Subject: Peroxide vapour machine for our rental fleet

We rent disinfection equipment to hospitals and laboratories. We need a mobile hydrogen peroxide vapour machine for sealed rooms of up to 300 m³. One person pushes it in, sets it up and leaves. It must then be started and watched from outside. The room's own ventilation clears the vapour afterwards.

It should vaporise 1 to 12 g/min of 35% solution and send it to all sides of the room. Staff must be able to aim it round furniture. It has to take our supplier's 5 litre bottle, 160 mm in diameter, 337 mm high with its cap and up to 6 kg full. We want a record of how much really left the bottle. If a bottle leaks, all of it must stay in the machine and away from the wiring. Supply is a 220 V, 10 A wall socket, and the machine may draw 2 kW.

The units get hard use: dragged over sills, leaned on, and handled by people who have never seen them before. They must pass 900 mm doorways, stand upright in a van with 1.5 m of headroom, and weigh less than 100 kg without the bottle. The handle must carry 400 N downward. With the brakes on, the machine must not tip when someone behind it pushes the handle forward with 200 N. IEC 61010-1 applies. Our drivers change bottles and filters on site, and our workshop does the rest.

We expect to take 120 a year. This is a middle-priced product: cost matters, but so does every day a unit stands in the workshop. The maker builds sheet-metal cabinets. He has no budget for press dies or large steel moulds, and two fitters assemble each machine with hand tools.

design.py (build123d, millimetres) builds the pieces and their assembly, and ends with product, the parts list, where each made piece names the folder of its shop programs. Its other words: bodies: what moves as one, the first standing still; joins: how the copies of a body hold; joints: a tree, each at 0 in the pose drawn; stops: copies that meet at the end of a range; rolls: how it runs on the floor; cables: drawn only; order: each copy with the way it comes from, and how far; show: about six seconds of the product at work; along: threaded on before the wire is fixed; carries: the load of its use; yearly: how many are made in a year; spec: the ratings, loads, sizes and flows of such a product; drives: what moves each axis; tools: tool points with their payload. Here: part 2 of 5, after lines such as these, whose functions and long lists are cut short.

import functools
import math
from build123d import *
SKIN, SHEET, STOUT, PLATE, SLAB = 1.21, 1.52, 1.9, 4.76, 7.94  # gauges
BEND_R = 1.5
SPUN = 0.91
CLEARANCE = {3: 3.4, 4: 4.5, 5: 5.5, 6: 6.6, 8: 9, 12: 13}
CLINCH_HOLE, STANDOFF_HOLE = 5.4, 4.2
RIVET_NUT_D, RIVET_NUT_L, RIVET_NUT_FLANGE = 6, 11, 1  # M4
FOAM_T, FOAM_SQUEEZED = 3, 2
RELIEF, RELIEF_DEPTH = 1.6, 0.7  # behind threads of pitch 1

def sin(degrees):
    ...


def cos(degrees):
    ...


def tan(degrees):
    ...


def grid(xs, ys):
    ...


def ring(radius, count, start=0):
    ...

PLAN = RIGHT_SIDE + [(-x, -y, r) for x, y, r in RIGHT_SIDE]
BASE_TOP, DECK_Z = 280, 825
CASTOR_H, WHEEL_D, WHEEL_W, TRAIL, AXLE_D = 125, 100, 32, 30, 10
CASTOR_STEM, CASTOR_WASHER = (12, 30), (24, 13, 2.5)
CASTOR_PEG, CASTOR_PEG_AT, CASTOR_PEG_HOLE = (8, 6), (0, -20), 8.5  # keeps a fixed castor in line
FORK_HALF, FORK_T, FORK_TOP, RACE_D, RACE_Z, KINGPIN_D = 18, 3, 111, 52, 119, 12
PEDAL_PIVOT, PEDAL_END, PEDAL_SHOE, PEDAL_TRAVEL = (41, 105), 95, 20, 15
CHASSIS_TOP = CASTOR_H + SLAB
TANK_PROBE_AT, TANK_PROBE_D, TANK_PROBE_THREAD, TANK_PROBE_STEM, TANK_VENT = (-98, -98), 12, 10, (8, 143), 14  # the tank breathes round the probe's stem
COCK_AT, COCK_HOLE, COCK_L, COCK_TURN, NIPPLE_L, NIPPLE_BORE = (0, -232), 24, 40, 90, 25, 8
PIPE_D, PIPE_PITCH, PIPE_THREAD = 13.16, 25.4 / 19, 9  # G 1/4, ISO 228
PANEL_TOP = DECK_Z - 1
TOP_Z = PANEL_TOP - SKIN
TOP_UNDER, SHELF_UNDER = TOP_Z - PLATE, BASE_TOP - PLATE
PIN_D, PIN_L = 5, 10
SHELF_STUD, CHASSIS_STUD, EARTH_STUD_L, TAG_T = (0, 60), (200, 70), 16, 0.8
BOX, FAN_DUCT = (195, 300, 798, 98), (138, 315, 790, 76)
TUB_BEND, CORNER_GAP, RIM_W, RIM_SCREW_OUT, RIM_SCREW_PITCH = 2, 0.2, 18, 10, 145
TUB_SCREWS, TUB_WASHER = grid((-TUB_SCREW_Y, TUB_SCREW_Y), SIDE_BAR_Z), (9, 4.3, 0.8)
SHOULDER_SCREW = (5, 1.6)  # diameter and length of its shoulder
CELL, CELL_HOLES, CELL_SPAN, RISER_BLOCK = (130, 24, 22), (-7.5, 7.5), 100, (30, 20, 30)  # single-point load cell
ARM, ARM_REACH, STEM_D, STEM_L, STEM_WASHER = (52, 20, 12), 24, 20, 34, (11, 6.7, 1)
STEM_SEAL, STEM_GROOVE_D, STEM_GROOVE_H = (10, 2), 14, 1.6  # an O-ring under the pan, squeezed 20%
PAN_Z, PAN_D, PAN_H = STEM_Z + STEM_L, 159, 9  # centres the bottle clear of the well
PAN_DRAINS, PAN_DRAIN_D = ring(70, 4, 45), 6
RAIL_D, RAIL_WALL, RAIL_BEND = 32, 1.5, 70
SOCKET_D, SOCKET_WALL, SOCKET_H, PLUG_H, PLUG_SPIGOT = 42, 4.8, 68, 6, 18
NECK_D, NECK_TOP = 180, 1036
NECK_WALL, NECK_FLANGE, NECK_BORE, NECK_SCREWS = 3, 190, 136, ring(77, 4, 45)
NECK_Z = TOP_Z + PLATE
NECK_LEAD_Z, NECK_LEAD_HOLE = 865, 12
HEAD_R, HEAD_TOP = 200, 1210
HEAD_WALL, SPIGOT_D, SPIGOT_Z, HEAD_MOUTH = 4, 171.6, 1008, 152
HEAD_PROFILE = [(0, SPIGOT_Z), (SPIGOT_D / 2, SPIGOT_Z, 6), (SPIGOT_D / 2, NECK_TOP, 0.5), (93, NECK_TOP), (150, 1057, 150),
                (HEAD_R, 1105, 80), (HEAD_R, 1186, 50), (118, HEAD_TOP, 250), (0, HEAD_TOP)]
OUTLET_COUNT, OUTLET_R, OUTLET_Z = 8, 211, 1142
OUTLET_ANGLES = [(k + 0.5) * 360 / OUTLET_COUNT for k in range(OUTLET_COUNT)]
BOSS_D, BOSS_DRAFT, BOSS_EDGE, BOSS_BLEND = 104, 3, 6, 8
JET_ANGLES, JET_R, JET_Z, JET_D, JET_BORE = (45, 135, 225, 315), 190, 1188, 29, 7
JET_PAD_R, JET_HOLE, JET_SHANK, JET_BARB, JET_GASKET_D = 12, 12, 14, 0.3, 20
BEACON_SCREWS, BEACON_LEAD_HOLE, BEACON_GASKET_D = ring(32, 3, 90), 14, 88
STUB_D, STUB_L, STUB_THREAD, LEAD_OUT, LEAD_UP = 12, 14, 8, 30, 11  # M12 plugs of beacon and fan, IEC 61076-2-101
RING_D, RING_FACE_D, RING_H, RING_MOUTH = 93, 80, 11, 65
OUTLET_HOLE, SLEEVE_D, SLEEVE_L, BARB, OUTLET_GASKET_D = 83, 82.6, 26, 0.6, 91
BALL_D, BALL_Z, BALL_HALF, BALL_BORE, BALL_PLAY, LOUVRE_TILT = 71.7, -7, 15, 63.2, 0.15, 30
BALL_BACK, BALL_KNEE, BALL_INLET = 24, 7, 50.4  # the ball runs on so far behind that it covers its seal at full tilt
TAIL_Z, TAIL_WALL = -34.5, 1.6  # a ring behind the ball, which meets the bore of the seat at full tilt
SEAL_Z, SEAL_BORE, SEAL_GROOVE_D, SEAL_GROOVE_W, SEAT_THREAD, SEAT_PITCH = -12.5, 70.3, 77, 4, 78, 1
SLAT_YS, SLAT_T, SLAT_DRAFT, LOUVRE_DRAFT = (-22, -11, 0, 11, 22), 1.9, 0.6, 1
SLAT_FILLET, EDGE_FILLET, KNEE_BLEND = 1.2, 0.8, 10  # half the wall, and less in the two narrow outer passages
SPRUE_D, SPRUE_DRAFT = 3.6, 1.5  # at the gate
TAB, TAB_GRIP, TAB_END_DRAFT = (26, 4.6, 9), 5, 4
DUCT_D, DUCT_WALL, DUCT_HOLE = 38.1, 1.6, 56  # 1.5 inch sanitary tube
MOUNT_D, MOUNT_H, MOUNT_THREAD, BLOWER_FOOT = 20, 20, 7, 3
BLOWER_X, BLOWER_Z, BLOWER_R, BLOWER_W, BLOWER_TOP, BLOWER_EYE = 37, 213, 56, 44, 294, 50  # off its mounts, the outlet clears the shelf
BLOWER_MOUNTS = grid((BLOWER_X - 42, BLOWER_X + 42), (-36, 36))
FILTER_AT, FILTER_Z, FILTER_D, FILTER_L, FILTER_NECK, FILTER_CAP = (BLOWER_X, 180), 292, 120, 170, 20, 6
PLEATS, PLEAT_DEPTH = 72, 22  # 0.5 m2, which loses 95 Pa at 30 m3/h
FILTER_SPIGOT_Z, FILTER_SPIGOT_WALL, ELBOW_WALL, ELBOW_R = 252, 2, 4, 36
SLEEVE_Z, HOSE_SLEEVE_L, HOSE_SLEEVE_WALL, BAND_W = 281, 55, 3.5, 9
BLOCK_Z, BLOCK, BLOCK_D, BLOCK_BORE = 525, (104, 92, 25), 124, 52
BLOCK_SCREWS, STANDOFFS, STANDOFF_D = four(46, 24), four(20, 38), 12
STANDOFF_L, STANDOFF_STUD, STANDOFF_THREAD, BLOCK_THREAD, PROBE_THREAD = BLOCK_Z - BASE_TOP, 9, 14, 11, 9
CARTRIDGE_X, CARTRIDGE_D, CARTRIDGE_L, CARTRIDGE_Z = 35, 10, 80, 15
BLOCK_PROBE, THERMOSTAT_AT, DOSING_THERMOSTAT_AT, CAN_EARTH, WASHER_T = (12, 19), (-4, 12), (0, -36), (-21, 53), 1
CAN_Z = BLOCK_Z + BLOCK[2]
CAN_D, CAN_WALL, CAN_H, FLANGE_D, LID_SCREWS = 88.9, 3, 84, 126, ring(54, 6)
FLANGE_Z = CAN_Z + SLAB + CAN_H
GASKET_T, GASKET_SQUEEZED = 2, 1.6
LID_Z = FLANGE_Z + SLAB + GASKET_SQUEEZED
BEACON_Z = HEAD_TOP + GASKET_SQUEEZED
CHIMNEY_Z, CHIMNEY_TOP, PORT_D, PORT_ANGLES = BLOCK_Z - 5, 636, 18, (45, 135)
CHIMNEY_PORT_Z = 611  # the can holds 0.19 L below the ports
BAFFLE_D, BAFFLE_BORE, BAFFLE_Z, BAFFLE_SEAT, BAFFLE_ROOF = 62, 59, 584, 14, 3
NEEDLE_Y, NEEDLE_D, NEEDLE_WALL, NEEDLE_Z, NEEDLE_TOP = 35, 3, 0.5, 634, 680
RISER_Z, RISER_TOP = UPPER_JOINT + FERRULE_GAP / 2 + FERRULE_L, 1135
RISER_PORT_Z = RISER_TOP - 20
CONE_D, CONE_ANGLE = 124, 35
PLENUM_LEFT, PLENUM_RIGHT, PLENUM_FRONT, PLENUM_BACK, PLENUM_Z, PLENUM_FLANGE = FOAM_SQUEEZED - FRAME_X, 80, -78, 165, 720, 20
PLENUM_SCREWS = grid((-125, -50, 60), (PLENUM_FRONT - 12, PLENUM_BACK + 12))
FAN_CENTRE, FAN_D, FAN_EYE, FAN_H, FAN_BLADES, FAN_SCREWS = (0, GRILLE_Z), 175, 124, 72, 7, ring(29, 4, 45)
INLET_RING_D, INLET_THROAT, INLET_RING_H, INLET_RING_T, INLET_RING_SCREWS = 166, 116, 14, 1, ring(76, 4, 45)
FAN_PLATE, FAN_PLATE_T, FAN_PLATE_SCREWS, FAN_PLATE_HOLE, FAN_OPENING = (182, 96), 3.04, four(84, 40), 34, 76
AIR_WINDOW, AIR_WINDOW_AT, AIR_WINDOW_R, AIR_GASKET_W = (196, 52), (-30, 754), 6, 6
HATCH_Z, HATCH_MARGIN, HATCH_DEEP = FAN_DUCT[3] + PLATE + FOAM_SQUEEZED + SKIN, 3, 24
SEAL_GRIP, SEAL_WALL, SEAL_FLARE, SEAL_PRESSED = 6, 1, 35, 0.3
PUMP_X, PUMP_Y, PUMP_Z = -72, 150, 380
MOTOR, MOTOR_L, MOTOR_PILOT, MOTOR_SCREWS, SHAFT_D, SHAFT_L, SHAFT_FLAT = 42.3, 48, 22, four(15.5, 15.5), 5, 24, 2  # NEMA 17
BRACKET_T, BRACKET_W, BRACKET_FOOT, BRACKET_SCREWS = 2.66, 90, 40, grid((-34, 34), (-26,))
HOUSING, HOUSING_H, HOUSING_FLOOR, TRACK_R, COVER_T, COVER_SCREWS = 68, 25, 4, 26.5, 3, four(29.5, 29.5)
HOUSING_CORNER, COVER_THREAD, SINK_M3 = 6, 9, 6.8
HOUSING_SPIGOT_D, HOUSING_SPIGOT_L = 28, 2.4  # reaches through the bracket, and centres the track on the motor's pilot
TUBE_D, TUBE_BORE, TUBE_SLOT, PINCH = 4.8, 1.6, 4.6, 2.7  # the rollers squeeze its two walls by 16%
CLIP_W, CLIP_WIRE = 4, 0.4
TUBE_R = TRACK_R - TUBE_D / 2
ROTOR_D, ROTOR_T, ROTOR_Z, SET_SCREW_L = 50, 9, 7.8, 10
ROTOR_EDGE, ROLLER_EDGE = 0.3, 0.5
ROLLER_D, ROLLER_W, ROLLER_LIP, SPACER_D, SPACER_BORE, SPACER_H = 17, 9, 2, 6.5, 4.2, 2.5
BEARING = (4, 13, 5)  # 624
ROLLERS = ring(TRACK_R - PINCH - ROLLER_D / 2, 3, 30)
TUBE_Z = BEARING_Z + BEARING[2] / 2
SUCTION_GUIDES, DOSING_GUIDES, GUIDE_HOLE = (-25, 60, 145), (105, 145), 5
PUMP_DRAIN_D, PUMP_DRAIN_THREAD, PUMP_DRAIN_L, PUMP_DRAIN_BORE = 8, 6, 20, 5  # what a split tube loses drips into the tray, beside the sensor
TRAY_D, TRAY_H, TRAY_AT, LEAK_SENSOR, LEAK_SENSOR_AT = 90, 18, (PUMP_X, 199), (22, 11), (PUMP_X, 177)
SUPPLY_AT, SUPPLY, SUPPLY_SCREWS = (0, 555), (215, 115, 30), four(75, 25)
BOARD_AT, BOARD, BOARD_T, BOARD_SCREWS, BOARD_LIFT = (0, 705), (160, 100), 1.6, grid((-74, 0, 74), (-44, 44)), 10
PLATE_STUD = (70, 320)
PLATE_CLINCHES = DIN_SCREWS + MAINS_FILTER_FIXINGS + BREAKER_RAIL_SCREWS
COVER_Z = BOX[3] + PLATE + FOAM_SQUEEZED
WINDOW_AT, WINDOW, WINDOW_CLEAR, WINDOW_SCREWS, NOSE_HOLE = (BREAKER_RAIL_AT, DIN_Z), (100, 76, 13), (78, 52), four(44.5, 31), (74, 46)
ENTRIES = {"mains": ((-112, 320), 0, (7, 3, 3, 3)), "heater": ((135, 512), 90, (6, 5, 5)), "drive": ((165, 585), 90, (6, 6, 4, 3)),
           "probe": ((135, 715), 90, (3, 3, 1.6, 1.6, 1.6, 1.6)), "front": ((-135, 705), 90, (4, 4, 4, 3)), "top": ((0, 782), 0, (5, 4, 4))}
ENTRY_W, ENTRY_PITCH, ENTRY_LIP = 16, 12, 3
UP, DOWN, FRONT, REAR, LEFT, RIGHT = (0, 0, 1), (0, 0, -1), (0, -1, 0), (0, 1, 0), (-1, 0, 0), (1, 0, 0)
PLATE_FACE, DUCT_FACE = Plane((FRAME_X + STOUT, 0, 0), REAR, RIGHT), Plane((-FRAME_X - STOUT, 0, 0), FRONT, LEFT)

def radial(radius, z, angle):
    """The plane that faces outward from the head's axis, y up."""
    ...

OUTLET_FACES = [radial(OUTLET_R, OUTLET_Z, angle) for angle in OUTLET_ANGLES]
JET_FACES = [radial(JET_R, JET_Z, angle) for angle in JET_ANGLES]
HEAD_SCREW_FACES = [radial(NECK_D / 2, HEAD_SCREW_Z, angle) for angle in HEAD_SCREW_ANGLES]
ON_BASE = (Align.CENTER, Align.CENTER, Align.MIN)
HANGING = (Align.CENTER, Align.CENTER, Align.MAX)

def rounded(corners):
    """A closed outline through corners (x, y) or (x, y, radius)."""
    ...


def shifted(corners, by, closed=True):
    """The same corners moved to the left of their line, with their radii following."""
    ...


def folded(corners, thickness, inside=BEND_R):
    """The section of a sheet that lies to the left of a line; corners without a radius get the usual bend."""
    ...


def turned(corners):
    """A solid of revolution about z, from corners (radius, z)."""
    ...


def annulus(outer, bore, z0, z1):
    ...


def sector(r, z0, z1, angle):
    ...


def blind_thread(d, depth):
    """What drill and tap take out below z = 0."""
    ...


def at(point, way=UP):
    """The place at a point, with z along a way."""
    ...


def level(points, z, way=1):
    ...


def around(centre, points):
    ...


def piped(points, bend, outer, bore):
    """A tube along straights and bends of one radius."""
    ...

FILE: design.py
PLUG_L, PLUG_R, PLUG_SPIGOT_R = PLUG_H + PLUG_SPIGOT, RAIL_D / 2 - 0.5, RAIL_D / 2 - RAIL_WALL - 0.1
PLUG_OUTSIDE = [(PLUG_SPIGOT_R - 1, PLUG_L), (PLUG_SPIGOT_R, PLUG_L - 1), (PLUG_SPIGOT_R, PLUG_H), (PLUG_R, PLUG_H), (PLUG_R, 1), (PLUG_R - 1, 0)]


def make_rail_plug():
    with BuildPart() as plug:
        add(turned([(0, PLUG_L), *PLUG_OUTSIDE, (0, 0)]))
        Hole(8 / 2)
    return plug.part


# Neck and head

NECK_LEAD = radial(NECK_D / 2, NECK_LEAD_Z, 0)


def make_neck():
    with BuildPart() as neck:
        add(annulus(NECK_D, NECK_D - 2 * NECK_WALL, NECK_Z, NECK_TOP))
        with Locations(HEAD_SCREW_FACES):
            Cylinder(CLEARANCE[4] / 2, 10, mode=Mode.SUBTRACT)
        with Locations(NECK_LEAD):
            Cylinder(NECK_LEAD_HOLE / 2, 10, mode=Mode.SUBTRACT)
    return neck.part


def make_neck_flange():
    with BuildPart() as flange:
        add(annulus(NECK_FLANGE, NECK_BORE, TOP_Z, NECK_Z))
        with Locations(level(NECK_SCREWS, NECK_Z)):
            Hole(CLEARANCE[4] / 2)
    return flange.part


@functools.cache
def head_form(inset):
    """The head as a solid with its outlet bosses and jet pads, set in by a wall."""
    root = 140
    boss = shifted([(root, BOSS_D / 2 + (OUTLET_R - root) * tan(BOSS_DRAFT)), (OUTLET_R, BOSS_D / 2, BOSS_EDGE), (OUTLET_R, 0)], -inset, closed=False)
    with BuildPart() as bosses:
        revolve(Plane.XY * rounded([*boss, (boss[0][0], 0)]), Axis.X)
    with BuildPart() as pad:
        with BuildSketch(Plane.YZ.offset(JET_R - inset)), Locations((0, JET_Z)):
            Circle(JET_PAD_R - inset)
            Rectangle(2 * (JET_PAD_R - inset), JET_Z - OUTLET_Z - 20, align=(Align.CENTER, Align.MAX))
        extrude(amount=root - JET_R, taper=-BOSS_DRAFT)
    with BuildPart() as form:
        add(turned(shifted(HEAD_PROFILE, inset, closed=False)))
        with Locations((0, 0, OUTLET_Z)), PolarLocations(0, OUTLET_COUNT, OUTLET_ANGLES[0]):
            add(bosses.part)
        fillet(form.edges().filter_by(GeomType.BSPLINE), BOSS_BLEND + inset)
        with PolarLocations(0, len(JET_ANGLES), JET_ANGLES[0]):
            add(pad.part)
        if inset:
            fillet(form.edges(Select.NEW), inset)
    return form.part


HEAD_NUT_FACES = [face.offset(SPIGOT_D / 2 - NECK_D / 2) for face in HEAD_SCREW_FACES]
HEAD_HOLES = [(OUTLET_FACES, OUTLET_HOLE), (JET_FACES, JET_HOLE), (HEAD_NUT_FACES, RIVET_NUT_D),
              (level([(0, 0)], HEAD_TOP), BEACON_LEAD_HOLE), (level(BEACON_SCREWS, HEAD_TOP), CLEARANCE[4])]


def make_head():
    with BuildPart() as head:
        add(head_form(0))
        add(head_form(HEAD_WALL), mode=Mode.SUBTRACT)
        with BuildPart(mode=Mode.SUBTRACT):
            for places, d in HEAD_HOLES + [(level([(0, 0)], SPIGOT_Z), HEAD_MOUTH)]:
                with Locations(places):
                    Cylinder(d / 2, 5 * HEAD_WALL)
    return head.part


SOCKET_R = BALL_D / 2 + BALL_PLAY
SEAT_THREAD_Z, RING_THREAD_END = (8 - SLEEVE_L, 2 - SLEEVE_L), 9 - SLEEVE_L
SEAL_FLOOR, SEAT_NOSE, SEAT_BACK = SEAL_Z + SEAL_GROOVE_W / 2, SEAL_Z - SEAL_GROOVE_W / 2, -SLEEVE_L - 3
BARB_R, BARB_Z, SEAT_CORE_R, SEAT_FLANGE_R = OUTLET_HOLE / 2 + BARB, -HEAD_WALL - 0.1, SEAL_GROOVE_D / 2 - 0.3, SLEEVE_D / 2 - 0.3
RING_LIP = [(RING_MOUTH / 2 + 0.5, RING_H), (RING_MOUTH / 2, RING_H - 0.5)]
RING_FRONT = [(RING_FACE_D / 2, RING_H), (RING_D / 2, FOAM_SQUEEZED + 1.5)]
RING_SLEEVE = [(SLEEVE_D / 2 - 0.5, -SLEEVE_L), (SLEEVE_D / 2, 0.5 - SLEEVE_L), (SLEEVE_D / 2, BARB_Z - 5), (BARB_R, BARB_Z - 1)]
SEAT_FRONT = [(SEAT_CORE_R, SEAT_NOSE), (SEAT_CORE_R, SEAT_THREAD_Z[0] + 0.8), (SEAT_THREAD / 2, SEAT_THREAD_Z[0])]


def make_outlet_ring():
    behind_barb = [(BARB_R, BARB_Z), (SLEEVE_D / 2, BARB_Z), (SLEEVE_D / 2, FOAM_SQUEEZED), (RING_D / 2, FOAM_SQUEEZED)]
    inside = [(RING_MOUTH / 2, BALL_Z), (SOCKET_R, BALL_Z), (SOCKET_R, SEAL_FLOOR), (SEAL_GROOVE_D / 2, SEAL_FLOOR), (SEAL_GROOVE_D / 2, RING_THREAD_END),
              (SEAT_THREAD / 2, RING_THREAD_END), (SEAT_THREAD / 2, -SLEEVE_L)]
    with BuildPart() as bezel:
        add(turned(RING_SLEEVE + behind_barb + RING_FRONT[::-1] + RING_LIP + inside))
        with Locations((0, 0, BALL_Z)):
            Sphere(SOCKET_R, mode=Mode.SUBTRACT)
    return bezel.part


def foam_washer(d, bore):
    """Seals under a barbed fitting, and takes up the scatter of the head's moulded wall."""
    return annulus(d, bore, (FOAM_SQUEEZED - FOAM_T) / 2, (FOAM_SQUEEZED + FOAM_T) / 2)


def make_outlet_gasket():
    return foam_washer(OUTLET_GASKET_D, SLEEVE_D)


def make_jet_gasket():
    return foam_washer(JET_GASKET_D, JET_HOLE)


def make_outlet_seat():
    relief = [(SEAT_THREAD / 2, SEAT_THREAD_Z[1]), (SEAT_CORE_R, SEAT_THREAD_Z[1]), (SEAT_CORE_R, -SLEEVE_L)]
    with BuildPart() as seat:
        add(turned([(RING_MOUTH / 2, SEAT_NOSE), *SEAT_FRONT, *relief, (SEAT_FLANGE_R, -SLEEVE_L), (SEAT_FLANGE_R, SEAT_BACK), (RING_MOUTH / 2, SEAT_BACK)]))
        with Locations((0, 0, BALL_Z)):
            Sphere(SOCKET_R, mode=Mode.SUBTRACT)
    return seat.part


def make_louvre_seal():
    """Soft polyester felt, squeezed 9% by the ball: the louvre turns at 0.25 N m, which is 14 N on its tab."""
    return annulus(SEAL_GROOVE_D, SEAL_BORE, SEAT_NOSE, SEAL_FLOOR)


def slat(front):
    """The section of a slat, from its front edge to the back of the ball."""
    root = SLAT_T / 2 + (front + BALL_BACK) * tan(SLAT_DRAFT)
    return rounded([(-root, -BALL_BACK), (root, -BALL_BACK), (SLAT_T / 2, front), (-SLAT_T / 2, front)])


def louvre_passages():
    """The six ways of the air between the slats, with round corners."""
    knee = BALL_BORE / 2 - (BALL_HALF + BALL_KNEE) * tan(LOUVRE_DRAFT)
    with BuildPart() as passages:
        add(turned([(0, BALL_HALF), (BALL_BORE / 2, BALL_HALF), (knee, -BALL_KNEE, KNEE_BLEND), (BALL_INLET / 2, -BALL_BACK), (0, -BALL_BACK)]))
        with BuildSketch(Plane.YZ), Locations(grid(SLAT_YS, (0,))):
            add(slat(BALL_HALF))
        extrude(amount=BALL_D, both=True, mode=Mode.SUBTRACT)
        extrude(Plane.XZ * slat(0), BALL_D, both=True, mode=Mode.SUBTRACT)  # a rib behind the slats
    return [way.fillet(SLAT_FILLET if abs(way.center().Y) < SLAT_YS[-1] else EDGE_FILLET, way.edges().filter_by(Plane.XY, reverse=True)) for way in passages.solids()]


def louvre_sprue(end):
    """Feeds the crossing of rib and middle slat from behind."""
    return turned([(0, -BALL_BACK), (SPRUE_D / 2, -BALL_BACK), (SPRUE_D / 2 + (BALL_BACK + end) * tan(SPRUE_DRAFT), end), (0, end)])


def louvre_form():
    """The ball, and the ring behind it."""
    tail, lean = (RING_MOUTH / 2 + TAIL_Z * sin(LOUVRE_TILT)) / cos(LOUVRE_TILT), (-BALL_BACK - TAIL_Z) * tan(LOUVRE_DRAFT)
    with BuildPart() as form:
        Sphere(BALL_D / 2)
        add(annulus(2 * BALL_D, 0, -BALL_BACK, BALL_HALF), mode=Mode.INTERSECT)
        add(turned([(tail + lean, -BALL_BACK), (tail, TAIL_Z), (tail - TAIL_WALL, TAIL_Z), (tail - TAIL_WALL - lean, -BALL_BACK)]))
    return form.part


def make_louvre():
    """A slatted ball, built about its centre."""
    with BuildPart() as louvre:
        add(louvre_form())
        add(louvre_passages(), mode=Mode.SUBTRACT)
        add(louvre_sprue(TAIL_Z))  # cut off level with the ring
    return louvre.part


def tab_form():
    with BuildPart() as form:
        with BuildSketch(Plane.XY.offset(-TAB_GRIP)):
            Rectangle(TAB[0], TAB[1])
        extrude(amount=TAB[2])
        for across, angle in ((Plane.YZ, TAB_END_DRAFT), (Plane.XZ, LOUVRE_DRAFT)):  # the slot's blade shuts off on the ends
            draft(form.faces().filter_by(across), Plane.XY.offset(-TAB_GRIP), angle)
        fillet(form.edges().group_by(Axis.Z)[1], 1.5)
        fillet(form.edges().group_by(Axis.Z)[-1], 1)
    return form.part


def make_louvre_tab():
    """Sits astride the middle slat, from the slat's front edge at z = 0."""
    with BuildPart() as tab:
        add(tab_form())
        with BuildSketch():
            Rectangle(BALL_D, SLAT_T + 0.06)
        extrude(amount=-TAB_GRIP, taper=-SLAT_DRAFT, mode=Mode.SUBTRACT)
    return tab.part


JET_CENTRE, JET_SHANK_R, JET_BARB_R = 12, JET_HOLE / 2 - 0.05, JET_HOLE / 2 + JET_BARB
JET_LEAD = [(JET_SHANK_R - 0.5, -JET_SHANK), (JET_SHANK_R, 0.5 - JET_SHANK), (JET_SHANK_R, BARB_Z - 2.5), (JET_BARB_R, BARB_Z - 0.5)]


def make_jet():
    with BuildPart() as jet:
        with Locations((0, 0, JET_CENTRE)):
            Sphere(JET_D / 2)
        split(bisect_by=Plane.XY.offset(FOAM_SQUEEZED))
        add(turned([(0, -JET_SHANK), *JET_LEAD, (JET_BARB_R, BARB_Z), (JET_SHANK_R, BARB_Z), (JET_SHANK_R, FOAM_SQUEEZED), (0, FOAM_SQUEEZED)]))
        Hole(JET_BORE / 2)
    return jet.part


# Vaporizer and air ways

CARTRIDGE_BORES = [at((x, BLOCK[1] / 2, CARTRIDGE_Z), REAR) for x in (-CARTRIDGE_X, CARTRIDGE_X)]
CARTRIDGE_SCREWS = [at((way * BLOCK[0] / 2, 0, CARTRIDGE_Z), (way, 0, 0)) for way in (-1, 1)]
PROBE_HOLES = [at((x, BLOCK[1] / 2, z), REAR) for x, z in (BLOCK_PROBE, THERMOSTAT_AT)] + level([DOSING_THERMOSTAT_AT], 0, -1)


def make_heating_block():
    with BuildPart() as block:
        with BuildSketch():
            Rectangle(*BLOCK[:2])
            Circle(BLOCK_D / 2, mode=Mode.INTERSECT)
            Circle(BLOCK_BORE / 2, mode=Mode.SUBTRACT)
            with Locations(BLOCK_SCREWS):
                Circle(CLEARANCE[4] / 2, mode=Mode.SUBTRACT)
        extrude(amount=BLOCK[2])
        with Locations(level(STANDOFFS, 0, -1)):
            add(blind_thread(6, BLOCK_THREAD), mode=Mode.SUBTRACT)
        with Locations(CARTRIDGE_BORES):  # 10 H7
            Hole(CARTRIDGE_D / 2, CARTRIDGE_L + 1)
        with Locations(CARTRIDGE_SCREWS):
            Hole(4 / 2, BLOCK[0] / 2 - CARTRIDGE_X)
        with Locations(PROBE_HOLES):
            add(blind_thread(4, PROBE_THREAD), mode=Mode.SUBTRACT)
    return block.part


STUD_TIP, STUD_CORE_R = STANDOFF_L + STANDOFF_STUD, 6 / 2 - RELIEF_DEPTH
STUD_LEAD = [(STUD_CORE_R, STUD_TIP), (6 / 2, STUD_TIP - RELIEF_DEPTH)]


def make_standoff():
    relief = [(6 / 2, STANDOFF_L + RELIEF), (STUD_CORE_R, STANDOFF_L + RELIEF), (STUD_CORE_R, STANDOFF_L)]
    with BuildPart() as rod:
        add(turned([(0, STUD_TIP), *STUD_LEAD, *relief, (STANDOFF_D / 2, STANDOFF_L), (STANDOFF_D / 2, 0), (0, 0)]))
        add(blind_thread(6, STANDOFF_THREAD), rotation=(180, 0, 0), mode=Mode.SUBTRACT)
    return rod.part


def disc(d, z, thickness, *holes):
    """A round plate with sets of holes (points, diameter)."""
    with BuildPart() as plate:
        with BuildSketch(Plane.XY.offset(z)):
            Circle(d / 2)
            for points, hole in holes:
                with Locations(points):
                    Circle(hole / 2, mode=Mode.SUBTRACT)
        extrude(amount=thickness)
    return plate.part


CENTRE = [(0, 0)]
LID_PORTS = [(0, NEEDLE_Y), (0, -NEEDLE_Y)]
DUCT_BORE, CAN_BORE = DUCT_D - 2 * DUCT_WALL, CAN_D - 2 * CAN_WALL


def make_can_floor():
    """Thick aluminium: 12 g/min takes 460 W, which block and floor bring to a wet patch 30 across with a fall of 55 K, from 180 to 125 C."""
    return disc(FLANGE_D, CAN_Z, SLAB, (CENTRE, DUCT_D + 0.1), (BLOCK_SCREWS + [CAN_EARTH], 4))


def make_can_wall():
    return annulus(CAN_D, CAN_BORE, CAN_Z + SLAB, FLANGE_Z)


def make_can_flange():
    return disc(FLANGE_D, FLANGE_Z, SLAB, (CENTRE, CAN_BORE), (LID_SCREWS, 4))


def make_lid_gasket():
    return disc(FLANGE_D, LID_Z - (GASKET_T + GASKET_SQUEEZED) / 2, GASKET_T, (CENTRE, CAN_BORE), (LID_SCREWS, CLEARANCE[4]))


def make_lid():
    return disc(FLANGE_D, LID_Z, PLATE, (CENTRE, DUCT_BORE), (LID_SCREWS, CLEARANCE[4]), (LID_PORTS, 6))


def make_beacon_gasket():
    return disc(BEACON_GASKET_D, BEACON_Z - (GASKET_T + GASKET_SQUEEZED) / 2, GASKET_T, (CENTRE, BEACON_LEAD_HOLE), (BEACON_SCREWS, CLEARANCE[4]))


BAFFLE_TOP, BAFFLE_SEAT_R = CHIMNEY_TOP + BAFFLE_ROOF, DUCT_D / 2 + 0.2
BAFFLE_INSIDE = [(BAFFLE_BORE / 2, BAFFLE_Z), (BAFFLE_BORE / 2, CHIMNEY_TOP - BAFFLE_SEAT), (BAFFLE_SEAT_R + 1, CHIMNEY_TOP - BAFFLE_SEAT),
                 (BAFFLE_SEAT_R, CHIMNEY_TOP - BAFFLE_SEAT + 1), (BAFFLE_SEAT_R, CHIMNEY_TOP)]


def make_baffle():
    """A bell on the chimney that turns the air down onto the floor. The lid keeps it on; with the lid off it lifts out, and the floor can be scoured."""
    with BuildPart() as bell:
        add(turned([*BAFFLE_INSIDE, (0, CHIMNEY_TOP), (0, BAFFLE_TOP), (BAFFLE_D / 2, BAFFLE_TOP), (BAFFLE_D / 2, BAFFLE_Z)]))
    return bell.part


def ported_duct(wall, z0, z1, port_z):
    with BuildPart() as duct:
        add(annulus(DUCT_D, DUCT_D - 2 * wall, z0, z1))
        with Locations([radial(0, port_z, angle) for angle in PORT_ANGLES]):
            Cylinder(PORT_D / 2, 2 * DUCT_D, mode=Mode.SUBTRACT)
    return duct.part


def make_chimney():
    return ported_duct(CAN_WALL, CHIMNEY_Z, CHIMNEY_TOP, CHIMNEY_PORT_Z)


def make_riser():
    return ported_duct(DUCT_WALL, RISER_Z, RISER_TOP, RISER_PORT_Z)


def make_filter_spigot():
    return annulus(BLOWER_EYE, BLOWER_EYE - 2 * FILTER_SPIGOT_WALL, FILTER_SPIGOT_Z, FILTER_Z + FILTER_NECK)


def make_needle():
    return annulus(NEEDLE_D, NEEDLE_D - 2 * NEEDLE_WALL, NEEDLE_Z, NEEDLE_TOP)


def spun(mandrel, thickness):
    """A shell on the outside of a mandrel's profile (radius, z, corner radius)."""
    return turned(mandrel + shifted(mandrel, -thickness, closed=False)[::-1])


CONE_FLAT = DUCT_D / 2 + 3
CONE_MANDREL = [(0, 0), (CONE_FLAT, 0, 5), (CONE_D / 2, (CONE_D / 2 - CONE_FLAT) * tan(CONE_ANGLE))]
PAN_MANDREL = [(0, 0), (PAN_D / 2 - 4, 0, 4), (PAN_D / 2 - STOUT, PAN_H - STOUT)]
TRAY_MANDREL = [(0, 0), (TRAY_D / 2 - 4, 0, 4), (TRAY_D / 2 - SPUN, TRAY_H - SPUN)]


def make_splitter_cone():
    return spun(CONE_MANDREL, SPUN)


def make_weigh_pan():
    with BuildPart() as pan:
        add(spun(PAN_MANDREL, STOUT))
        Hole(CLEARANCE[6] / 2)
        with Locations(PAN_DRAINS):
            Hole(PAN_DRAIN_D / 2)
    return pan.part


ARM_X, ARM_HOLES = ARM[0] / 2 - ARM_REACH - RISER_BLOCK[0] / 2, [(x - ARM_REACH, 0) for x in CELL_HOLES]


def make_pan_arm():
    with BuildPart() as arm:
        with Locations((ARM_X, 0)):
            Box(*ARM, align=ON_BASE)
        with Locations(ARM_HOLES):
            Hole(CLEARANCE[6] / 2)
        Hole(6 / 2)
    return arm.part


STEM_EDGE = 0.5
STEM_OUTSIDE = [(STEM_D / 2 - STEM_EDGE, STEM_L), (STEM_D / 2, STEM_L - STEM_EDGE), (STEM_D / 2, STEM_EDGE), (STEM_D / 2 - STEM_EDGE, 0)]


def make_pan_stem():
    with BuildPart() as stem:
        add(turned([(0, STEM_L), *STEM_OUTSIDE, (0, 0)]))
        with Locations((0, 0, STEM_L)):
            CounterBoreHole(CLEARANCE[6] / 2, STEM_GROOVE_D / 2, STEM_GROOVE_H)
    return stem.part


def make_stem_seal():
    bore, cord = STEM_SEAL
    with BuildPart() as seal:
        Torus((bore + cord) / 2, cord / 2)
    return seal.part


def make_cell_block():
    with BuildPart() as block:
        Box(*RISER_BLOCK, align=ON_BASE)
        with Locations(grid(CELL_HOLES, (0,))):
            Hole(CLEARANCE[6] / 2)
    return block.part


# Tubs, fan duct and plenum

def tub(half, low, high, deep, wall=STOUT, inside=TUB_BEND):
    """A floor under z = 0 with four walls that meet at their inner corners; the beads that close the corners are left out."""
    sizes, curve = (2 * half, high - low), inside + wall
    with BuildPart() as sheet:
        for (size, span), plane in zip((sizes, sizes[::-1]), (Plane.XZ, Plane.YZ)):
            extrude(plane * folded([(-size / 2, deep), (-size / 2, -wall), (size / 2, -wall), (size / 2, deep)], wall, inside), span / 2 - curve, both=True)
            with BuildSketch(plane), Locations(grid((wall / 2 - size / 2, size / 2 - wall / 2), (deep,))):
                Rectangle(wall, deep - curve, align=(Align.CENTER, Align.MAX))
            extrude(amount=span / 2 - wall - CORNER_GAP, both=True)
    return Pos(0, (low + high) / 2) * sheet.part


def rim_screws(half, low, high, deep):
    heights = [(low + high) / 2 + k * RIM_SCREW_PITCH for k in (-1.5, -0.5, 0.5, 1.5)]
    return grid((-half - RIM_SCREW_OUT, half + RIM_SCREW_OUT), heights) + grid((-half / 2, half / 2), (low - RIM_SCREW_OUT, high + RIM_SCREW_OUT))


def rim(size, z, thickness, hole, closed=False):
    """A flat piece on the mouth of a tub, with the holes of the cover's screws."""
    half, low, high, _ = size
    mouth = (2 * (half - STOUT), high - low - 2 * STOUT)
    with BuildPart() as frame:
        with BuildSketch(Plane.XY.offset(z)):
            with Locations((0, (low + high) / 2)):
                RectangleRounded(*(side + 2 * RIM_W for side in mouth), 8)
                if not closed:
                    RectangleRounded(*mouth, 1, mode=Mode.SUBTRACT)
            with Locations(rim_screws(*size)):
                Circle(hole / 2, mode=Mode.SUBTRACT)
        extrude(amount=thickness)
    return frame.part


def rim_gasket(size):
    return rim(size, size[3] + PLATE + (FOAM_SQUEEZED - FOAM_T) / 2, FOAM_T, CLEARANCE[4])


FAN_FIXINGS, INLET_RING_FIXINGS = around(FAN_CENTRE, FAN_PLATE_SCREWS), around(FAN_CENTRE, INLET_RING_SCREWS)


def make_fan_duct():
    with BuildPart() as duct:
        add(tub(*FAN_DUCT))
        with BuildSketch():
            with Locations(AIR_WINDOW_AT):
                RectangleRounded(*AIR_WINDOW, AIR_WINDOW_R)
            for points, d in (([FAN_CENTRE], FAN_OPENING), (FAN_FIXINGS, CLINCH_HOLE), (TUB_SCREWS, CLEARANCE[5])):
                with Locations(points):
                    Circle(d / 2)
        extrude(amount=-STOUT, mode=Mode.SUBTRACT)
    return duct.part


def make_duct_rim():
    return rim(FAN_DUCT, FAN_DUCT[3], PLATE, 4)


def make_hatch_gasket():
    return rim_gasket(FAN_DUCT)

def make_plenum_gasket():
    with BuildPart() as gasket:
        with BuildSketch(Plane.XY.offset(-STOUT - FOAM_T)), Locations(AIR_WINDOW_AT):
            RectangleRounded(*(side + 2 * AIR_GASKET_W for side in AIR_WINDOW), AIR_WINDOW_R + AIR_GASKET_W)
            RectangleRounded(*AIR_WINDOW, AIR_WINDOW_R, mode=Mode.SUBTRACT)
        extrude(amount=FOAM_T)
    return gasket.part


def make_fan_plate():
    with BuildPart() as plate:
        with BuildSketch():
            RectangleRounded(*FAN_PLATE, 5)
            Circle(FAN_PLATE_HOLE / 2, mode=Mode.SUBTRACT)
            with Locations(FAN_SCREWS + FAN_PLATE_SCREWS):
                Circle(CLEARANCE[4] / 2, mode=Mode.SUBTRACT)
        extrude(amount=FAN_PLATE_T)
    return plate.part


HATCH_OUT = RIM_W - STOUT + HATCH_MARGIN
HATCH = (FAN_DUCT[0] + HATCH_OUT, FAN_DUCT[1] - HATCH_OUT, FAN_DUCT[2] + HATCH_OUT, HATCH_DEEP)


def make_fan_hatch():
    """Closes the duct. Its walls reach toward the left panel, so that the fan draws through the grille alone."""
    with BuildPart() as hatch:
        add(Pos(0, 0, HATCH_Z) * tub(*HATCH, SKIN, BEND_R))
        with BuildSketch(Plane.XY.offset(HATCH_Z)):
            for points, d in (([FAN_CENTRE], INLET_THROAT + 22), (INLET_RING_FIXINGS, CLINCH_HOLE), (rim_screws(*FAN_DUCT), CLEARANCE[4])):
                with Locations(points):
                    Circle(d / 2)
        extrude(amount=-SKIN, mode=Mode.SUBTRACT)
    return hatch.part


def make_intake_seal():
    """Edge trim with a thin lip, which the left panel presses aside."""
    half, low, high, deep = HATCH
    edge, reach = HATCH_Z + deep, 12

    def band(z, outer, inner):
        with BuildSketch(Plane.XY.offset(z)) as outline, Locations((0, (low + high) / 2)):
            Rectangle(2 * (half + outer), high - low + 2 * outer)
            Rectangle(2 * (half + inner), high - low + 2 * inner, mode=Mode.SUBTRACT)
        return outline.sketch

    flare = reach * tan(SEAL_FLARE)
    with BuildPart() as seal:
        extrude(band(edge - SEAL_GRIP, SEAL_WALL, -SKIN - SEAL_WALL), SEAL_GRIP + SEAL_WALL)
        extrude(band(edge - SEAL_GRIP, 0, -SKIN), SEAL_GRIP, mode=Mode.SUBTRACT)
        loft([band(edge + SEAL_WALL, SEAL_WALL, 0), band(edge + SEAL_WALL + reach, SEAL_WALL + flare, flare)])
        extrude(DUCT_FACE.location.inverse() * rounded(shifted(PLAN, SKIN - SEAL_PRESSED)), PANEL_TOP, mode=Mode.INTERSECT)
    return seal.part


def make_plenum():  # the foil tape over its seams is left out
    curve = BEND_R + SKIN
    left, right, front, back = PLENUM_LEFT, PLENUM_RIGHT, PLENUM_FRONT, PLENUM_BACK
    top = TOP_UNDER - SKIN
    with BuildPart() as plenum:
        along = folded([(front - PLENUM_FLANGE, top), (front, top), (front, PLENUM_Z), (back, PLENUM_Z), (back, top), (back + PLENUM_FLANGE, top)], SKIN)
        extrude(Plane.YZ.offset(left + curve) * along, right - left - 2 * curve)
        across = folded([(left, TOP_UNDER), (left, PLENUM_Z), (right, PLENUM_Z), (right, TOP_UNDER)], SKIN)
        extrude(Plane.XZ.offset(-front - curve) * across, -(back - front - 2 * curve))
        with BuildSketch(Plane.XY.offset(PLENUM_Z)):
            Circle(DUCT_HOLE / 2)
            with Locations(HOSE_GUIDES):
                Circle(GUIDE_HOLE / 2)
        extrude(amount=SKIN, mode=Mode.SUBTRACT)
        with BuildSketch(DUCT_FACE), Locations(AIR_WINDOW_AT):
            RectangleRounded(*AIR_WINDOW, AIR_WINDOW_R)
        extrude(amount=-STOUT - FOAM_SQUEEZED - 2 * SKIN, mode=Mode.SUBTRACT)
        with Locations(level(PLENUM_SCREWS, TOP_UNDER)):
            Hole(CLINCH_HOLE / 2, SKIN)
    return plenum.part


# Dosing pump

def make_pump_bracket():
    drop, top = BASE_TOP - PUMP_Z, HOUSING / 2
    with BuildPart() as bracket:
        extrude(Plane.YZ * folded([(top, BRACKET_T), (drop, BRACKET_T), (drop, -BRACKET_FOOT)], BRACKET_T, 3), BRACKET_W / 2, both=True)
        Hole(HOUSING_SPIGOT_D / 2 + 0.3)
        with Locations(MOTOR_SCREWS):
            Hole(CLEARANCE[3] / 2)
        with Locations([at((x, drop, y), REAR) for x, y in BRACKET_SCREWS]):
            Cylinder(CLEARANCE[4] / 2, 3 * BRACKET_T, mode=Mode.SUBTRACT)
    return bracket.part


HOUSING_TOP = BRACKET_T + HOUSING_H
SET_SCREW_Z = ROTOR_Z + ROTOR_T / 2
SET_SCREW_WAY = (0, 1, 0)
KEY_HOLE_AT, SET_SCREW_AT = (at((0, size / 2, SET_SCREW_Z), SET_SCREW_WAY) for size in (HOUSING, ROTOR_D))
PUMP_DRAIN_AT, TRACK_WALL = at((0, -HOUSING / 2, SET_SCREW_Z), (0, -1, 0)), HOUSING / 2 - TRACK_R
PILOT_HOLE, SLOT_X, SLOT_FLOOR = MOTOR_PILOT + 0.04, TUBE_R - 0.1, TUBE_Z - TUBE_D / 2
SET_SCREW_SUNK = ROTOR_D / 2 - SHAFT_FLAT - SET_SCREW_L - 1


def make_pump_housing():
    with BuildPart() as housing:
        with BuildSketch(Plane.XY.offset(BRACKET_T)):
            RectangleRounded(HOUSING, HOUSING, HOUSING_CORNER)
        extrude(amount=HOUSING_H)
        with Locations((0, 0, BRACKET_T)):
            Cylinder(HOUSING_SPIGOT_D / 2, HOUSING_SPIGOT_L, align=HANGING)
        with Locations((0, 0, HOUSING_TOP)):
            Hole(TRACK_R, HOUSING_H - HOUSING_FLOOR)
            Hole(PILOT_HOLE / 2)
        with BuildSketch(Plane.XY.offset(HOUSING_TOP)), Locations(grid((-SLOT_X, SLOT_X), (0,))):  # slots that grip the tube
            Rectangle(TUBE_SLOT, HOUSING, align=(Align.CENTER, Align.MIN))
        extrude(amount=SLOT_FLOOR - HOUSING_TOP, mode=Mode.SUBTRACT)
        with Locations(level(MOTOR_SCREWS, BRACKET_T + HOUSING_FLOOR)):
            CounterSinkHole(CLEARANCE[3] / 2, SINK_M3 / 2, counter_sink_angle=90, depth=HOUSING_FLOOR)
        with Locations(level(COVER_SCREWS, HOUSING_TOP)):
            add(blind_thread(3, COVER_THREAD), mode=Mode.SUBTRACT)
        with Locations(KEY_HOLE_AT):  # for the key of the set screw
            Hole(CLEARANCE[5] / 2, TRACK_WALL + 2)
        with Locations(PUMP_DRAIN_AT):  # at the lowest point of the track, beside the tube and 15 below the motor's pilot
            Hole(PUMP_DRAIN_D / 2, TRACK_WALL + 2)
    return housing.part


def make_pump_rotor():
    with BuildPart() as rotor:
        add(annulus(ROTOR_D, SHAFT_D, ROTOR_Z, ROTOR_Z + ROTOR_T))
        chamfer(rotor.edges().filter_by(GeomType.CIRCLE), ROTOR_EDGE)
        with Locations(ROLLERS):
            Hole(4 / 2)
        with Locations(SET_SCREW_AT):
            CounterBoreHole(4 / 2, CLEARANCE[4] / 2, SET_SCREW_SUNK, ROTOR_D / 2)
    return rotor.part


ROLLER_SEAT_R, ROLLER_BORE = BEARING[1] / 2 - 0.04, 11
ROLLER_OUTSIDE = [(ROLLER_D / 2 - ROLLER_EDGE, ROLLER_W), (ROLLER_D / 2, ROLLER_W - ROLLER_EDGE), (ROLLER_D / 2, ROLLER_EDGE), (ROLLER_D / 2 - ROLLER_EDGE, 0)]
ROLLER_INSIDE = [(ROLLER_SEAT_R + ROLLER_EDGE, ROLLER_W), (ROLLER_SEAT_R, ROLLER_W - ROLLER_EDGE), (ROLLER_SEAT_R, ROLLER_LIP), (ROLLER_BORE / 2, ROLLER_LIP), (ROLLER_BORE / 2, 0)]


def make_pump_roller():
    """Pressed on its bearing; should the fit relax, its lip and the rotor still hold it."""
    with BuildPart() as roller:
        add(turned(ROLLER_OUTSIDE + ROLLER_INSIDE[::-1]))
    return roller.part


def make_roller_spacer():
    return annulus(SPACER_D, SPACER_BORE, 0, SPACER_H)


def make_pump_cover():
    with BuildPart() as cover:
        with BuildSketch(Plane.XY.offset(HOUSING_TOP)):
            RectangleRounded(HOUSING, HOUSING, HOUSING_CORNER)
            with Locations(COVER_SCREWS):
                Circle(CLEARANCE[3] / 2, mode=Mode.SUBTRACT)
        extrude(amount=COVER_T)
    return cover.part


def make_drip_tray():
    return spun(TRAY_MANDREL, SPUN)


# Electrics

def make_electrical_plate():
    """Folded up into a box. The screws in its floor go in with thread sealant; its 0.57 m2 sheds 40 W at 18 K."""
    with BuildPart() as plate:
        add(tub(*BOX))
        holes = ((TUB_SCREWS, CLEARANCE[5]), (PLATE_CLINCHES, CLINCH_HOLE), (around(SUPPLY_AT, SUPPLY_SCREWS), CLEARANCE[4]),
                 (around(BOARD_AT, BOARD_SCREWS), STANDOFF_HOLE), ([PLATE_STUD], 5))
        with BuildSketch():
            for points, d in holes:
                with Locations(points):
                    Circle(d / 2)
            for point, angle, leads in ENTRIES.values():
                with Locations(point):
                    SlotCenterToCenter((len(leads) - 1) * ENTRY_PITCH, ENTRY_W, angle)
        extrude(amount=-STOUT, mode=Mode.SUBTRACT)
    return plate.part


def make_box_rim():
    return rim(BOX, BOX[3], PLATE, 4)


def make_box_gasket():
    return rim_gasket(BOX)


def make_box_cover():
    with BuildPart() as cover:
        add(rim(BOX, COVER_Z, STOUT, CLEARANCE[4], closed=True))
        with BuildSketch(Plane.XY.offset(COVER_Z)), Locations(WINDOW_AT):
            RectangleRounded(*NOSE_HOLE, 0.5)
            with Locations(WINDOW_SCREWS):
                Circle(CLEARANCE[4] / 2)
        extrude(amount=STOUT, mode=Mode.SUBTRACT)
    return cover.part


def make_controller_board():
    with BuildPart() as board:
        with BuildSketch():
            Rectangle(*BOARD)
            with Locations(BOARD_SCREWS):
                Circle(3.2 / 2, mode=Mode.SUBTRACT)
        extrude(amount=BOARD_T)
    return board.part


# Standard parts

def hexagon(across, z0, z1):
    with BuildPart() as prism:
        with BuildSketch(Plane.XY.offset(z0)):
            RegularPolygon(across / 2, 6, major_radius=False)
        extrude(amount=z1 - z0)
    return prism.part


def screw(size):
    """A screw by its standard and size; it bears on z = 0."""
    standard, thread = size.split()
    d, length = (float(number) for number in thread.lstrip("M").split("x"))
    r, key = d / 2, {3: 2, 4: 2.5, 5: 3, 6: 4}.get(d, d / 2)
    tip = [(0, -length), (0.77 * r, -length), (r, 0.12 * d - length)]
    with BuildPart() as part:
        if standard == "ISO4762":
            head = {4: 7, 5: 8.5, 6: 10, 8: 13}[d] / 2
            add(turned([*tip, (r, 0), (head, 0), (head, 0.9 * d), (head - 0.1 * d, d), (0, d)]))
            add(hexagon({4: 3, 5: 4, 6: 5, 8: 6}[d], 0.45 * d, d), mode=Mode.SUBTRACT)
        elif standard == "ISO7380":
            add(turned([*tip, (r, 0), (0.95 * d, 0), (0.95 * d, 0.08 * d), (0.8 * d, 0.35 * d), (0.4 * d, 0.55 * d), (0, 0.55 * d)]))
            add(hexagon(key, 0.2 * d, d), mode=Mode.SUBTRACT)
        elif standard == "ISO10642":
            add(turned([*tip, (r, -0.62 * d), (1.12 * d, 0), (0, 0)]))
            add(hexagon(key, -0.44 * d, 0), mode=Mode.SUBTRACT)
        elif standard == "ISO4026":
            add(turned([*tip, (r, 0), (0, 0)]))
            add(hexagon(r, -d, 0), mode=Mode.SUBTRACT)
        elif standard == "ISO4017":
            add([turned([*tip, (r, 0), (0, 0)]), hexagon(*{6: (10, 0, 4), 8: (13, 0, 5.3)}[d])])
        else:  # pan heads with a cross recess
            add(turned([*tip, (r, 0), (0.94 * d, 0), (0.94 * d, 0.45 * d), (0.58 * d, 0.82 * d), (0, 0.82 * d)]))
            with Locations((0, 0, 0.4 * d)), PolarLocations(0, 2, 0, 180):
                Box(d, 0.2 * d, d, align=ON_BASE, mode=Mode.SUBTRACT)
    return part.part


def nut(d, across, height, collar=0):
    with BuildPart() as part:
        add(hexagon(across, 0, height))
        if collar:
            add(annulus(across - 1, d, height, height + collar))
        Hole(d / 2)
    return part.part


def pin(d, length):
    return turned([(0, 0), (d / 2, 0), (d / 2, length - 0.5), (d / 2 - 0.5, length), (0, length)])


def washer(d, bore, thickness):
    return annulus(d, bore, 0, thickness)


def make_spring_pin():  # as driven in, without its slit
    return turned([(1.5, 0), (PIN_D / 2, 0), (PIN_D / 2, PIN_L - 1), (PIN_D / 2 - 0.4, PIN_L), (1.5, PIN_L)])


def rivet_nut(flange=0):  # the bulge that setting raises behind the wall is left out
    head = [(4.5, 0), (4.5, flange), (2, flange)] if flange else [(2, 0)]
    return turned([(2, -RIVET_NUT_L), (RIVET_NUT_D / 2, -RIVET_NUT_L), (RIVET_NUT_D / 2, 0), *head])


def make_shoulder_screw():
    r, length = SHOULDER_SCREW[0] / 2, SHOULDER_SCREW[1]
    with BuildPart() as part:
        add(turned([(0, -10), (1.5, -10), (2, -9.5), (2, 0), (r, 0), (r, length), (5, length), (5, length + 2), (0, length + 2)]))
        add(hexagon(2.5, length, length + 2), mode=Mode.SUBTRACT)
    return part.part


def make_thumb_screw():  # its knurl is drawn smooth
    return turned([(0, -12), (1.5, -12), (2, -11.5), (2, 0), (4, 0), (4, 6), (8, 6), (8, 9.5), (0, 9.5)])


def make_clinch_nut():
    return turned([(2, -0.9), (CLINCH_HOLE / 2, -0.9), (CLINCH_HOLE / 2, 0), (3.95, 0), (3.95, 2), (2, 2)])


def grommet(hole, bore, wall):
    """Snaps into a hole through a wall from z = 0 up."""
    r, lip = hole / 2, hole / 2 + 3
    return turned([(bore / 2, -3), (r - 0.5, -3), (r + 0.8, -1), (r + 0.8, 0), (r, 0), (r, wall), (lip, wall), (lip, wall + 2), (bore / 2, wall + 2)])


def hose_clip(d):
    with BuildPart() as clip:
        add(annulus(d + 1.2, d - 0.4, -BAND_W / 2, BAND_W / 2))
        with Locations((0, d / 2 + 4.4, 0)):
            Box(16, 8, BAND_W + 2)
            Cylinder(3.5, 24, rotation=(0, 90, 0))
    return clip.part


def spring_clip(d):  # drawn as a plain band
    return annulus(d + 2 * CLIP_WIRE, d - CLIP_WIRE, 0.5, 0.5 + CLIP_W)


def make_lead_plug():
    """An angled plug, screwed on a stub that ends at z = 0."""
    with BuildPart() as plug:
        add([annulus(STUB_D + 3, STUB_D, -STUB_THREAD, 0), annulus(STUB_D + 3, 0, 0, 4)])
        with Locations((0, 0, LEAD_UP)):
            Box(14, 14, 2 * (LEAD_UP - 4))
            Cylinder(5.5, LEAD_OUT, rotation=(0, 90, 0), align=ON_BASE)
    return plug.part


def ring_terminal(d):
    with BuildPart() as terminal:
        add(annulus(2 * d, d + 0.3, 0, TAG_T))
        with Locations((0, d - 1, 0)):
            Box(4, 9 - d, TAG_T, align=(Align.CENTER, Align.MIN, Align.MIN))
        with Locations((0, 7, 0)):
            Box(4, 8, 4, align=(Align.CENTER, Align.MIN, Align.MIN))
    return terminal.part


# Castors: the origin is on the floor under the swivel

def make_castor_plate():
    """The fixed race, with its threaded stem."""
    r, top = CASTOR_STEM[0] / 2, CASTOR_H + CASTOR_STEM[1]
    with BuildPart() as plate:
        add(turned([(0, 105), (10, 105), (10, 107.9), (KINGPIN_D / 2, 107.9), (KINGPIN_D / 2, RACE_Z), (RACE_D / 2, RACE_Z), (RACE_D / 2 - 3, CASTOR_H),
                    (r, CASTOR_H), (r, top - 1), (r - 1, top), (0, top)]))
        add(hexagon(6, top - 5, top), mode=Mode.SUBTRACT)
    return plate.part


def axle_bolt(y):
    outside = FORK_HALF + FORK_T
    with BuildPart() as bolt:
        with Locations(at((0, y, WHEEL_D / 2), RIGHT)):
            Cylinder(AXLE_D / 2, 2 * outside)
            with Locations((0, 0, outside), (0, 0, -outside - 5)):
                add(hexagon(15, 0, 5))
    return bolt.part


def make_fixed_castor():
    """A rigid fork with its threaded stem and its peg."""
    leg = [(-28, CASTOR_H), (-13, WHEEL_D / 2 - 12, 10), (13, WHEEL_D / 2 - 12, 10), (28, CASTOR_H)]
    with BuildPart() as fork:
        extrude(Plane.YZ * rounded(leg), FORK_HALF + FORK_T, both=True)
        with Locations((0, 0, CASTOR_H - FORK_T)):
            Box(2 * FORK_HALF, WHEEL_D, WHEEL_D, align=HANGING, mode=Mode.SUBTRACT)
        add(axle_bolt(0))
        for point, size in (((0, 0), CASTOR_STEM), (CASTOR_PEG_AT, CASTOR_PEG)):
            with Locations((*point, CASTOR_H)):
                add(pin(*size))
    return fork.part


def make_castor_fork():
    outside = FORK_HALF + FORK_T
    leg = [(-22, FORK_TOP), (TRAIL - 9, WHEEL_D / 2 - 12, 8), (TRAIL + 13, WHEEL_D / 2 - 12, 10), (PEDAL_PIVOT[0] + 6, FORK_TOP)]
    with BuildPart() as fork:
        extrude(Plane.YZ * rounded(leg), outside, both=True)
        with Locations((0, 0, FORK_TOP - FORK_T)):
            Box(2 * FORK_HALF, 2 * WHEEL_D, WHEEL_D, align=HANGING, mode=Mode.SUBTRACT)
        with Locations((0, PEDAL_PIVOT[0] + 5, FORK_TOP)):
            Box(2 * FORK_HALF, 24, 8, align=HANGING, mode=Mode.SUBTRACT)
        add(annulus(RACE_D, KINGPIN_D, FORK_TOP - FORK_T, RACE_Z - 0.05))
        with Locations((0, 0, RACE_Z)):
            Hole(KINGPIN_D / 2 + 0.05, 12)
        add(axle_bolt(TRAIL))
        with Locations(at((0, *PEDAL_PIVOT), RIGHT)):
            Cylinder(2, 2 * outside)
    return fork.part


def make_castor_wheel():
    r, half, hub = WHEEL_D / 2, WHEEL_W / 2, FORK_HALF - 0.2
    side = [(AXLE_D / 2 + 0.05, hub), (13, hub), (15, 5), (r - 14, 5), (r - 12, half), (r, half, 8)]
    return turned([(x, -z, *radius) for x, z, *radius in side] + side[::-1])


def make_castor_brake():
    """A pedal about its pivot; its shoe meets the tread when it is trodden down."""
    y, z = PEDAL_PIVOT[0] - TRAIL, PEDAL_PIVOT[1] - WHEEL_D / 2
    tread = Vector(y + PEDAL_SHOE, math.sqrt((WHEEL_D / 2) ** 2 - (y + PEDAL_SHOE) ** 2)) - Vector(y, z)
    shoe, end = tread.rotate(Axis.Z, PEDAL_TRAVEL), PEDAL_END - PEDAL_PIVOT[0]
    with BuildPart() as pedal:
        extrude(Plane.YZ * rounded([(0, -1), (shoe.X - 1, -1), (shoe.X, shoe.Y), (shoe.X + 8, -1), (end, -1), (end, 2), (0, 2)]), FORK_HALF - 0.2, both=True)
        with Locations(at((0, 0, 0), RIGHT)):
            Cylinder(3.5, 2 * FORK_HALF - 0.4)
            Hole(2.05)
    return pedal.part


# Fittings of the catch tank

TANK_PROBE_HEAD = 8


def make_tank_probe():
    """Screws into the shelf; its prism hangs 3 above the tank's floor."""
    r, length = TANK_PROBE_STEM[0] / 2, TANK_PROBE_STEM[1]
    with BuildPart() as probe:
        add([studded(TANK_PROBE_D, TANK_PROBE_THREAD, 17, TANK_PROBE_HEAD), turned([(0, -length), (r, r - length), (r, 0), (0, 0)])])
    return probe.part


def make_drain_cock():
    """z along its spindle, y up its bore."""
    with BuildPart() as body:
        with Locations(at((0, 0, 0), REAR)):
            add(hexagon(21, -COCK_L / 2, COCK_L / 2))
        Cylinder(9, 15, align=ON_BASE)
        with Locations(at((0, COCK_L / 2, 0), REAR)):
            CounterBoreHole(NIPPLE_BORE / 2, PIPE_D / 2, PIPE_THREAD + 2)
        add([annulus(12.06, 0, -6.05, 6.05), annulus(8.06, 0, 0, 15), sector(7.6, 12, 15, 60 + COCK_TURN)], mode=Mode.SUBTRACT)
    return body.part


def make_cock_lever():
    """Shut. Its ball is drawn as a plug."""
    with BuildPart() as lever:
        add([annulus(12, 0, -6, 6), annulus(8, 0, 0, 15.05), sector(7.5, 12.1, 15.05, 60)])
        with BuildSketch(Plane.XY.offset(15.05)):
            Circle(9)
            SlotCenterPoint((-15, 0), (0, 0), 10)
        extrude(amount=5)
        with Locations(at((0, 0, 0), RIGHT)):
            Hole(NIPPLE_BORE / 2)
    return lever.part


# Blower, fan and ducts

BLOWER_SOLE = CHASSIS_TOP + MOUNT_H
BLOWER_AXIS = Plane((BLOWER_X, 0, BLOWER_Z), RIGHT, FRONT)
BLOWER_MOTOR_R, BLOWER_MOTOR_END = 26, BLOWER_W / 2 + 36


def make_rubber_mount():
    with BuildPart() as mount:
        Cylinder(MOUNT_D / 2, MOUNT_H, align=ON_BASE)
        with Locations(level(CENTRE, MOUNT_H) + level(CENTRE, 0, -1)):
            Hole(5 / 2, MOUNT_THREAD)
    return mount.part


def make_blower_housing():
    half = BLOWER_W / 2
    with BuildPart() as housing:
        with Locations((BLOWER_X, 0, BLOWER_SOLE)):
            Box(104, 92, BLOWER_FOOT, align=ON_BASE)
            Box(60, 30, 16, align=ON_BASE)
        with Locations(level(BLOWER_MOUNTS, BLOWER_SOLE + BLOWER_FOOT)):
            Hole(CLEARANCE[5] / 2, BLOWER_FOOT)
        with Locations(BLOWER_AXIS):
            add(turned([(0, -half - FILTER_NECK), (BLOWER_EYE / 2, -half - FILTER_NECK), (BLOWER_EYE / 2, -half), (BLOWER_R, -half, 4), (BLOWER_R, half, 4),
                        (BLOWER_MOTOR_R, half), (BLOWER_MOTOR_R, BLOWER_MOTOR_END, 3), (0, BLOWER_MOTOR_END)]))
        add(annulus(DUCT_D - 0.2, 0, BLOWER_Z + 4, BLOWER_TOP))
        with Locations(BLOWER_AXIS):
            add(turned([(0, -half - FILTER_NECK), (BLOWER_EYE / 2 - 3, -half - FILTER_NECK), (BLOWER_EYE / 2 - 3, 2.5 - half), (BLOWER_R - 3, 2.5 - half), (BLOWER_R - 3, half - 2.5),
                        (4.05, half - 2.5), (4.05, BLOWER_MOTOR_END - 6), (0, BLOWER_MOTOR_END - 6)]), mode=Mode.SUBTRACT)
        add(annulus(DUCT_D - 6, 0, BLOWER_Z + 6, BLOWER_TOP), mode=Mode.SUBTRACT)
    return housing.part


def blades(count, inner, outer, z0, z1):
    """Backward-curved blades."""
    with BuildPart() as wheel:
        with BuildSketch(mode=Mode.PRIVATE) as blade:
            with BuildLine() as camber:
                RadiusArc((inner, 0), (outer * cos(50), outer * sin(50)), -outer * 0.8)
            trace(camber.line, 2)
        with BuildSketch(Plane.XY.offset(z0)), PolarLocations(0, count):
            add(blade.sketch)
        extrude(amount=z1 - z0)
    return wheel.part


def make_blower_impeller():
    half = BLOWER_W / 2
    with BuildPart() as impeller:
        add(turned([(0, 2), (8, 2), (10, half - 6), (45, half - 6), (45, half - 3), (4, half - 3), (4, BLOWER_MOTOR_END - 6.1), (0, BLOWER_MOTOR_END - 6.1)]))
        add(blades(9, 20, 43, 6 - half, half - 6))
    return impeller.part


def make_filter_neck():
    r, eye = FILTER_D / 2, BLOWER_EYE / 2 - 0.1
    return turned([(eye, 0), (eye + 3.1, 0), (eye + 3.1, FILTER_NECK), (r, FILTER_NECK), (r, FILTER_NECK + FILTER_CAP), (eye, FILTER_NECK + FILTER_CAP)])


def make_hepa_filter():  # its pleats are filled in from the inside
    tip, end = FILTER_D / 2 - 2, FILTER_NECK + FILTER_L
    with BuildPart() as cartridge:
        with BuildSketch(Plane.XY.offset(FILTER_NECK + FILTER_CAP)):
            add(rounded([corner for pleat in zip(ring(tip, PLEATS), ring(tip - PLEAT_DEPTH, PLEATS, 180 / PLEATS)) for corner in pleat]))
            Circle(tip - PLEAT_DEPTH - 2, mode=Mode.SUBTRACT)
        extrude(amount=FILTER_L - 2 * FILTER_CAP)
        add(annulus(FILTER_D, 0, end - FILTER_CAP, end))
    return cartridge.part


ELBOW_PATH = [(BLOWER_X, BLOWER_W / 2 + 1, BLOWER_Z), (*FILTER_AT, BLOWER_Z), (*FILTER_AT, FILTER_SPIGOT_Z + FILTER_NECK)]


def make_filter_elbow():
    return piped(ELBOW_PATH, ELBOW_R, BLOWER_EYE + 2 * ELBOW_WALL, BLOWER_EYE - 0.6)


def make_fan_motor():
    """Hangs from z = 0."""
    with BuildPart() as motor:
        add(turned([(0, STUB_L), (STUB_D / 2, STUB_L), (STUB_D / 2, 0), (36, 0), (36, -6), (27, -6), (27, -36), (3.05, -36), (3.05, -4), (0, -4)]))
        with Locations(FAN_SCREWS):
            Hole(4 / 2, 6)
    return motor.part


def make_fan_impeller():
    r, eye, back = FAN_D / 2, FAN_EYE / 2, -9
    shroud = [(eye - 1, -FAN_H), (eye - 1, 12 - FAN_H, 8), (r, 18 - FAN_H)]
    with BuildPart() as impeller:
        add(turned([(0, -4.1), (3, -4.1), (3, -37), (28, -37), (28, back), (r, back), (r, back - 2), (35, back - 2), (35, -42, 6), (0, -42)]))
        add(blades(FAN_BLADES, eye - 8, r - 2, 12 - FAN_H, back - 2))
        add(turned([(eye - 0.5, 8 - FAN_H), (r, 8 - FAN_H), (r, 17 - FAN_H), (eye + 6, 12.5 - FAN_H)]), mode=Mode.SUBTRACT)
        add(spun(shroud, 1.5))
    return impeller.part


def make_inlet_ring():
    with BuildPart() as inlet:
        add(spun([(INLET_RING_D / 2, 0), (INLET_THROAT / 2 + 1, 0, 9), (INLET_THROAT / 2 + 1, INLET_RING_H)][::-1], INLET_RING_T))
        with Locations(INLET_RING_SCREWS):
            Hole(CLEARANCE[4] / 2)
    return inlet.part
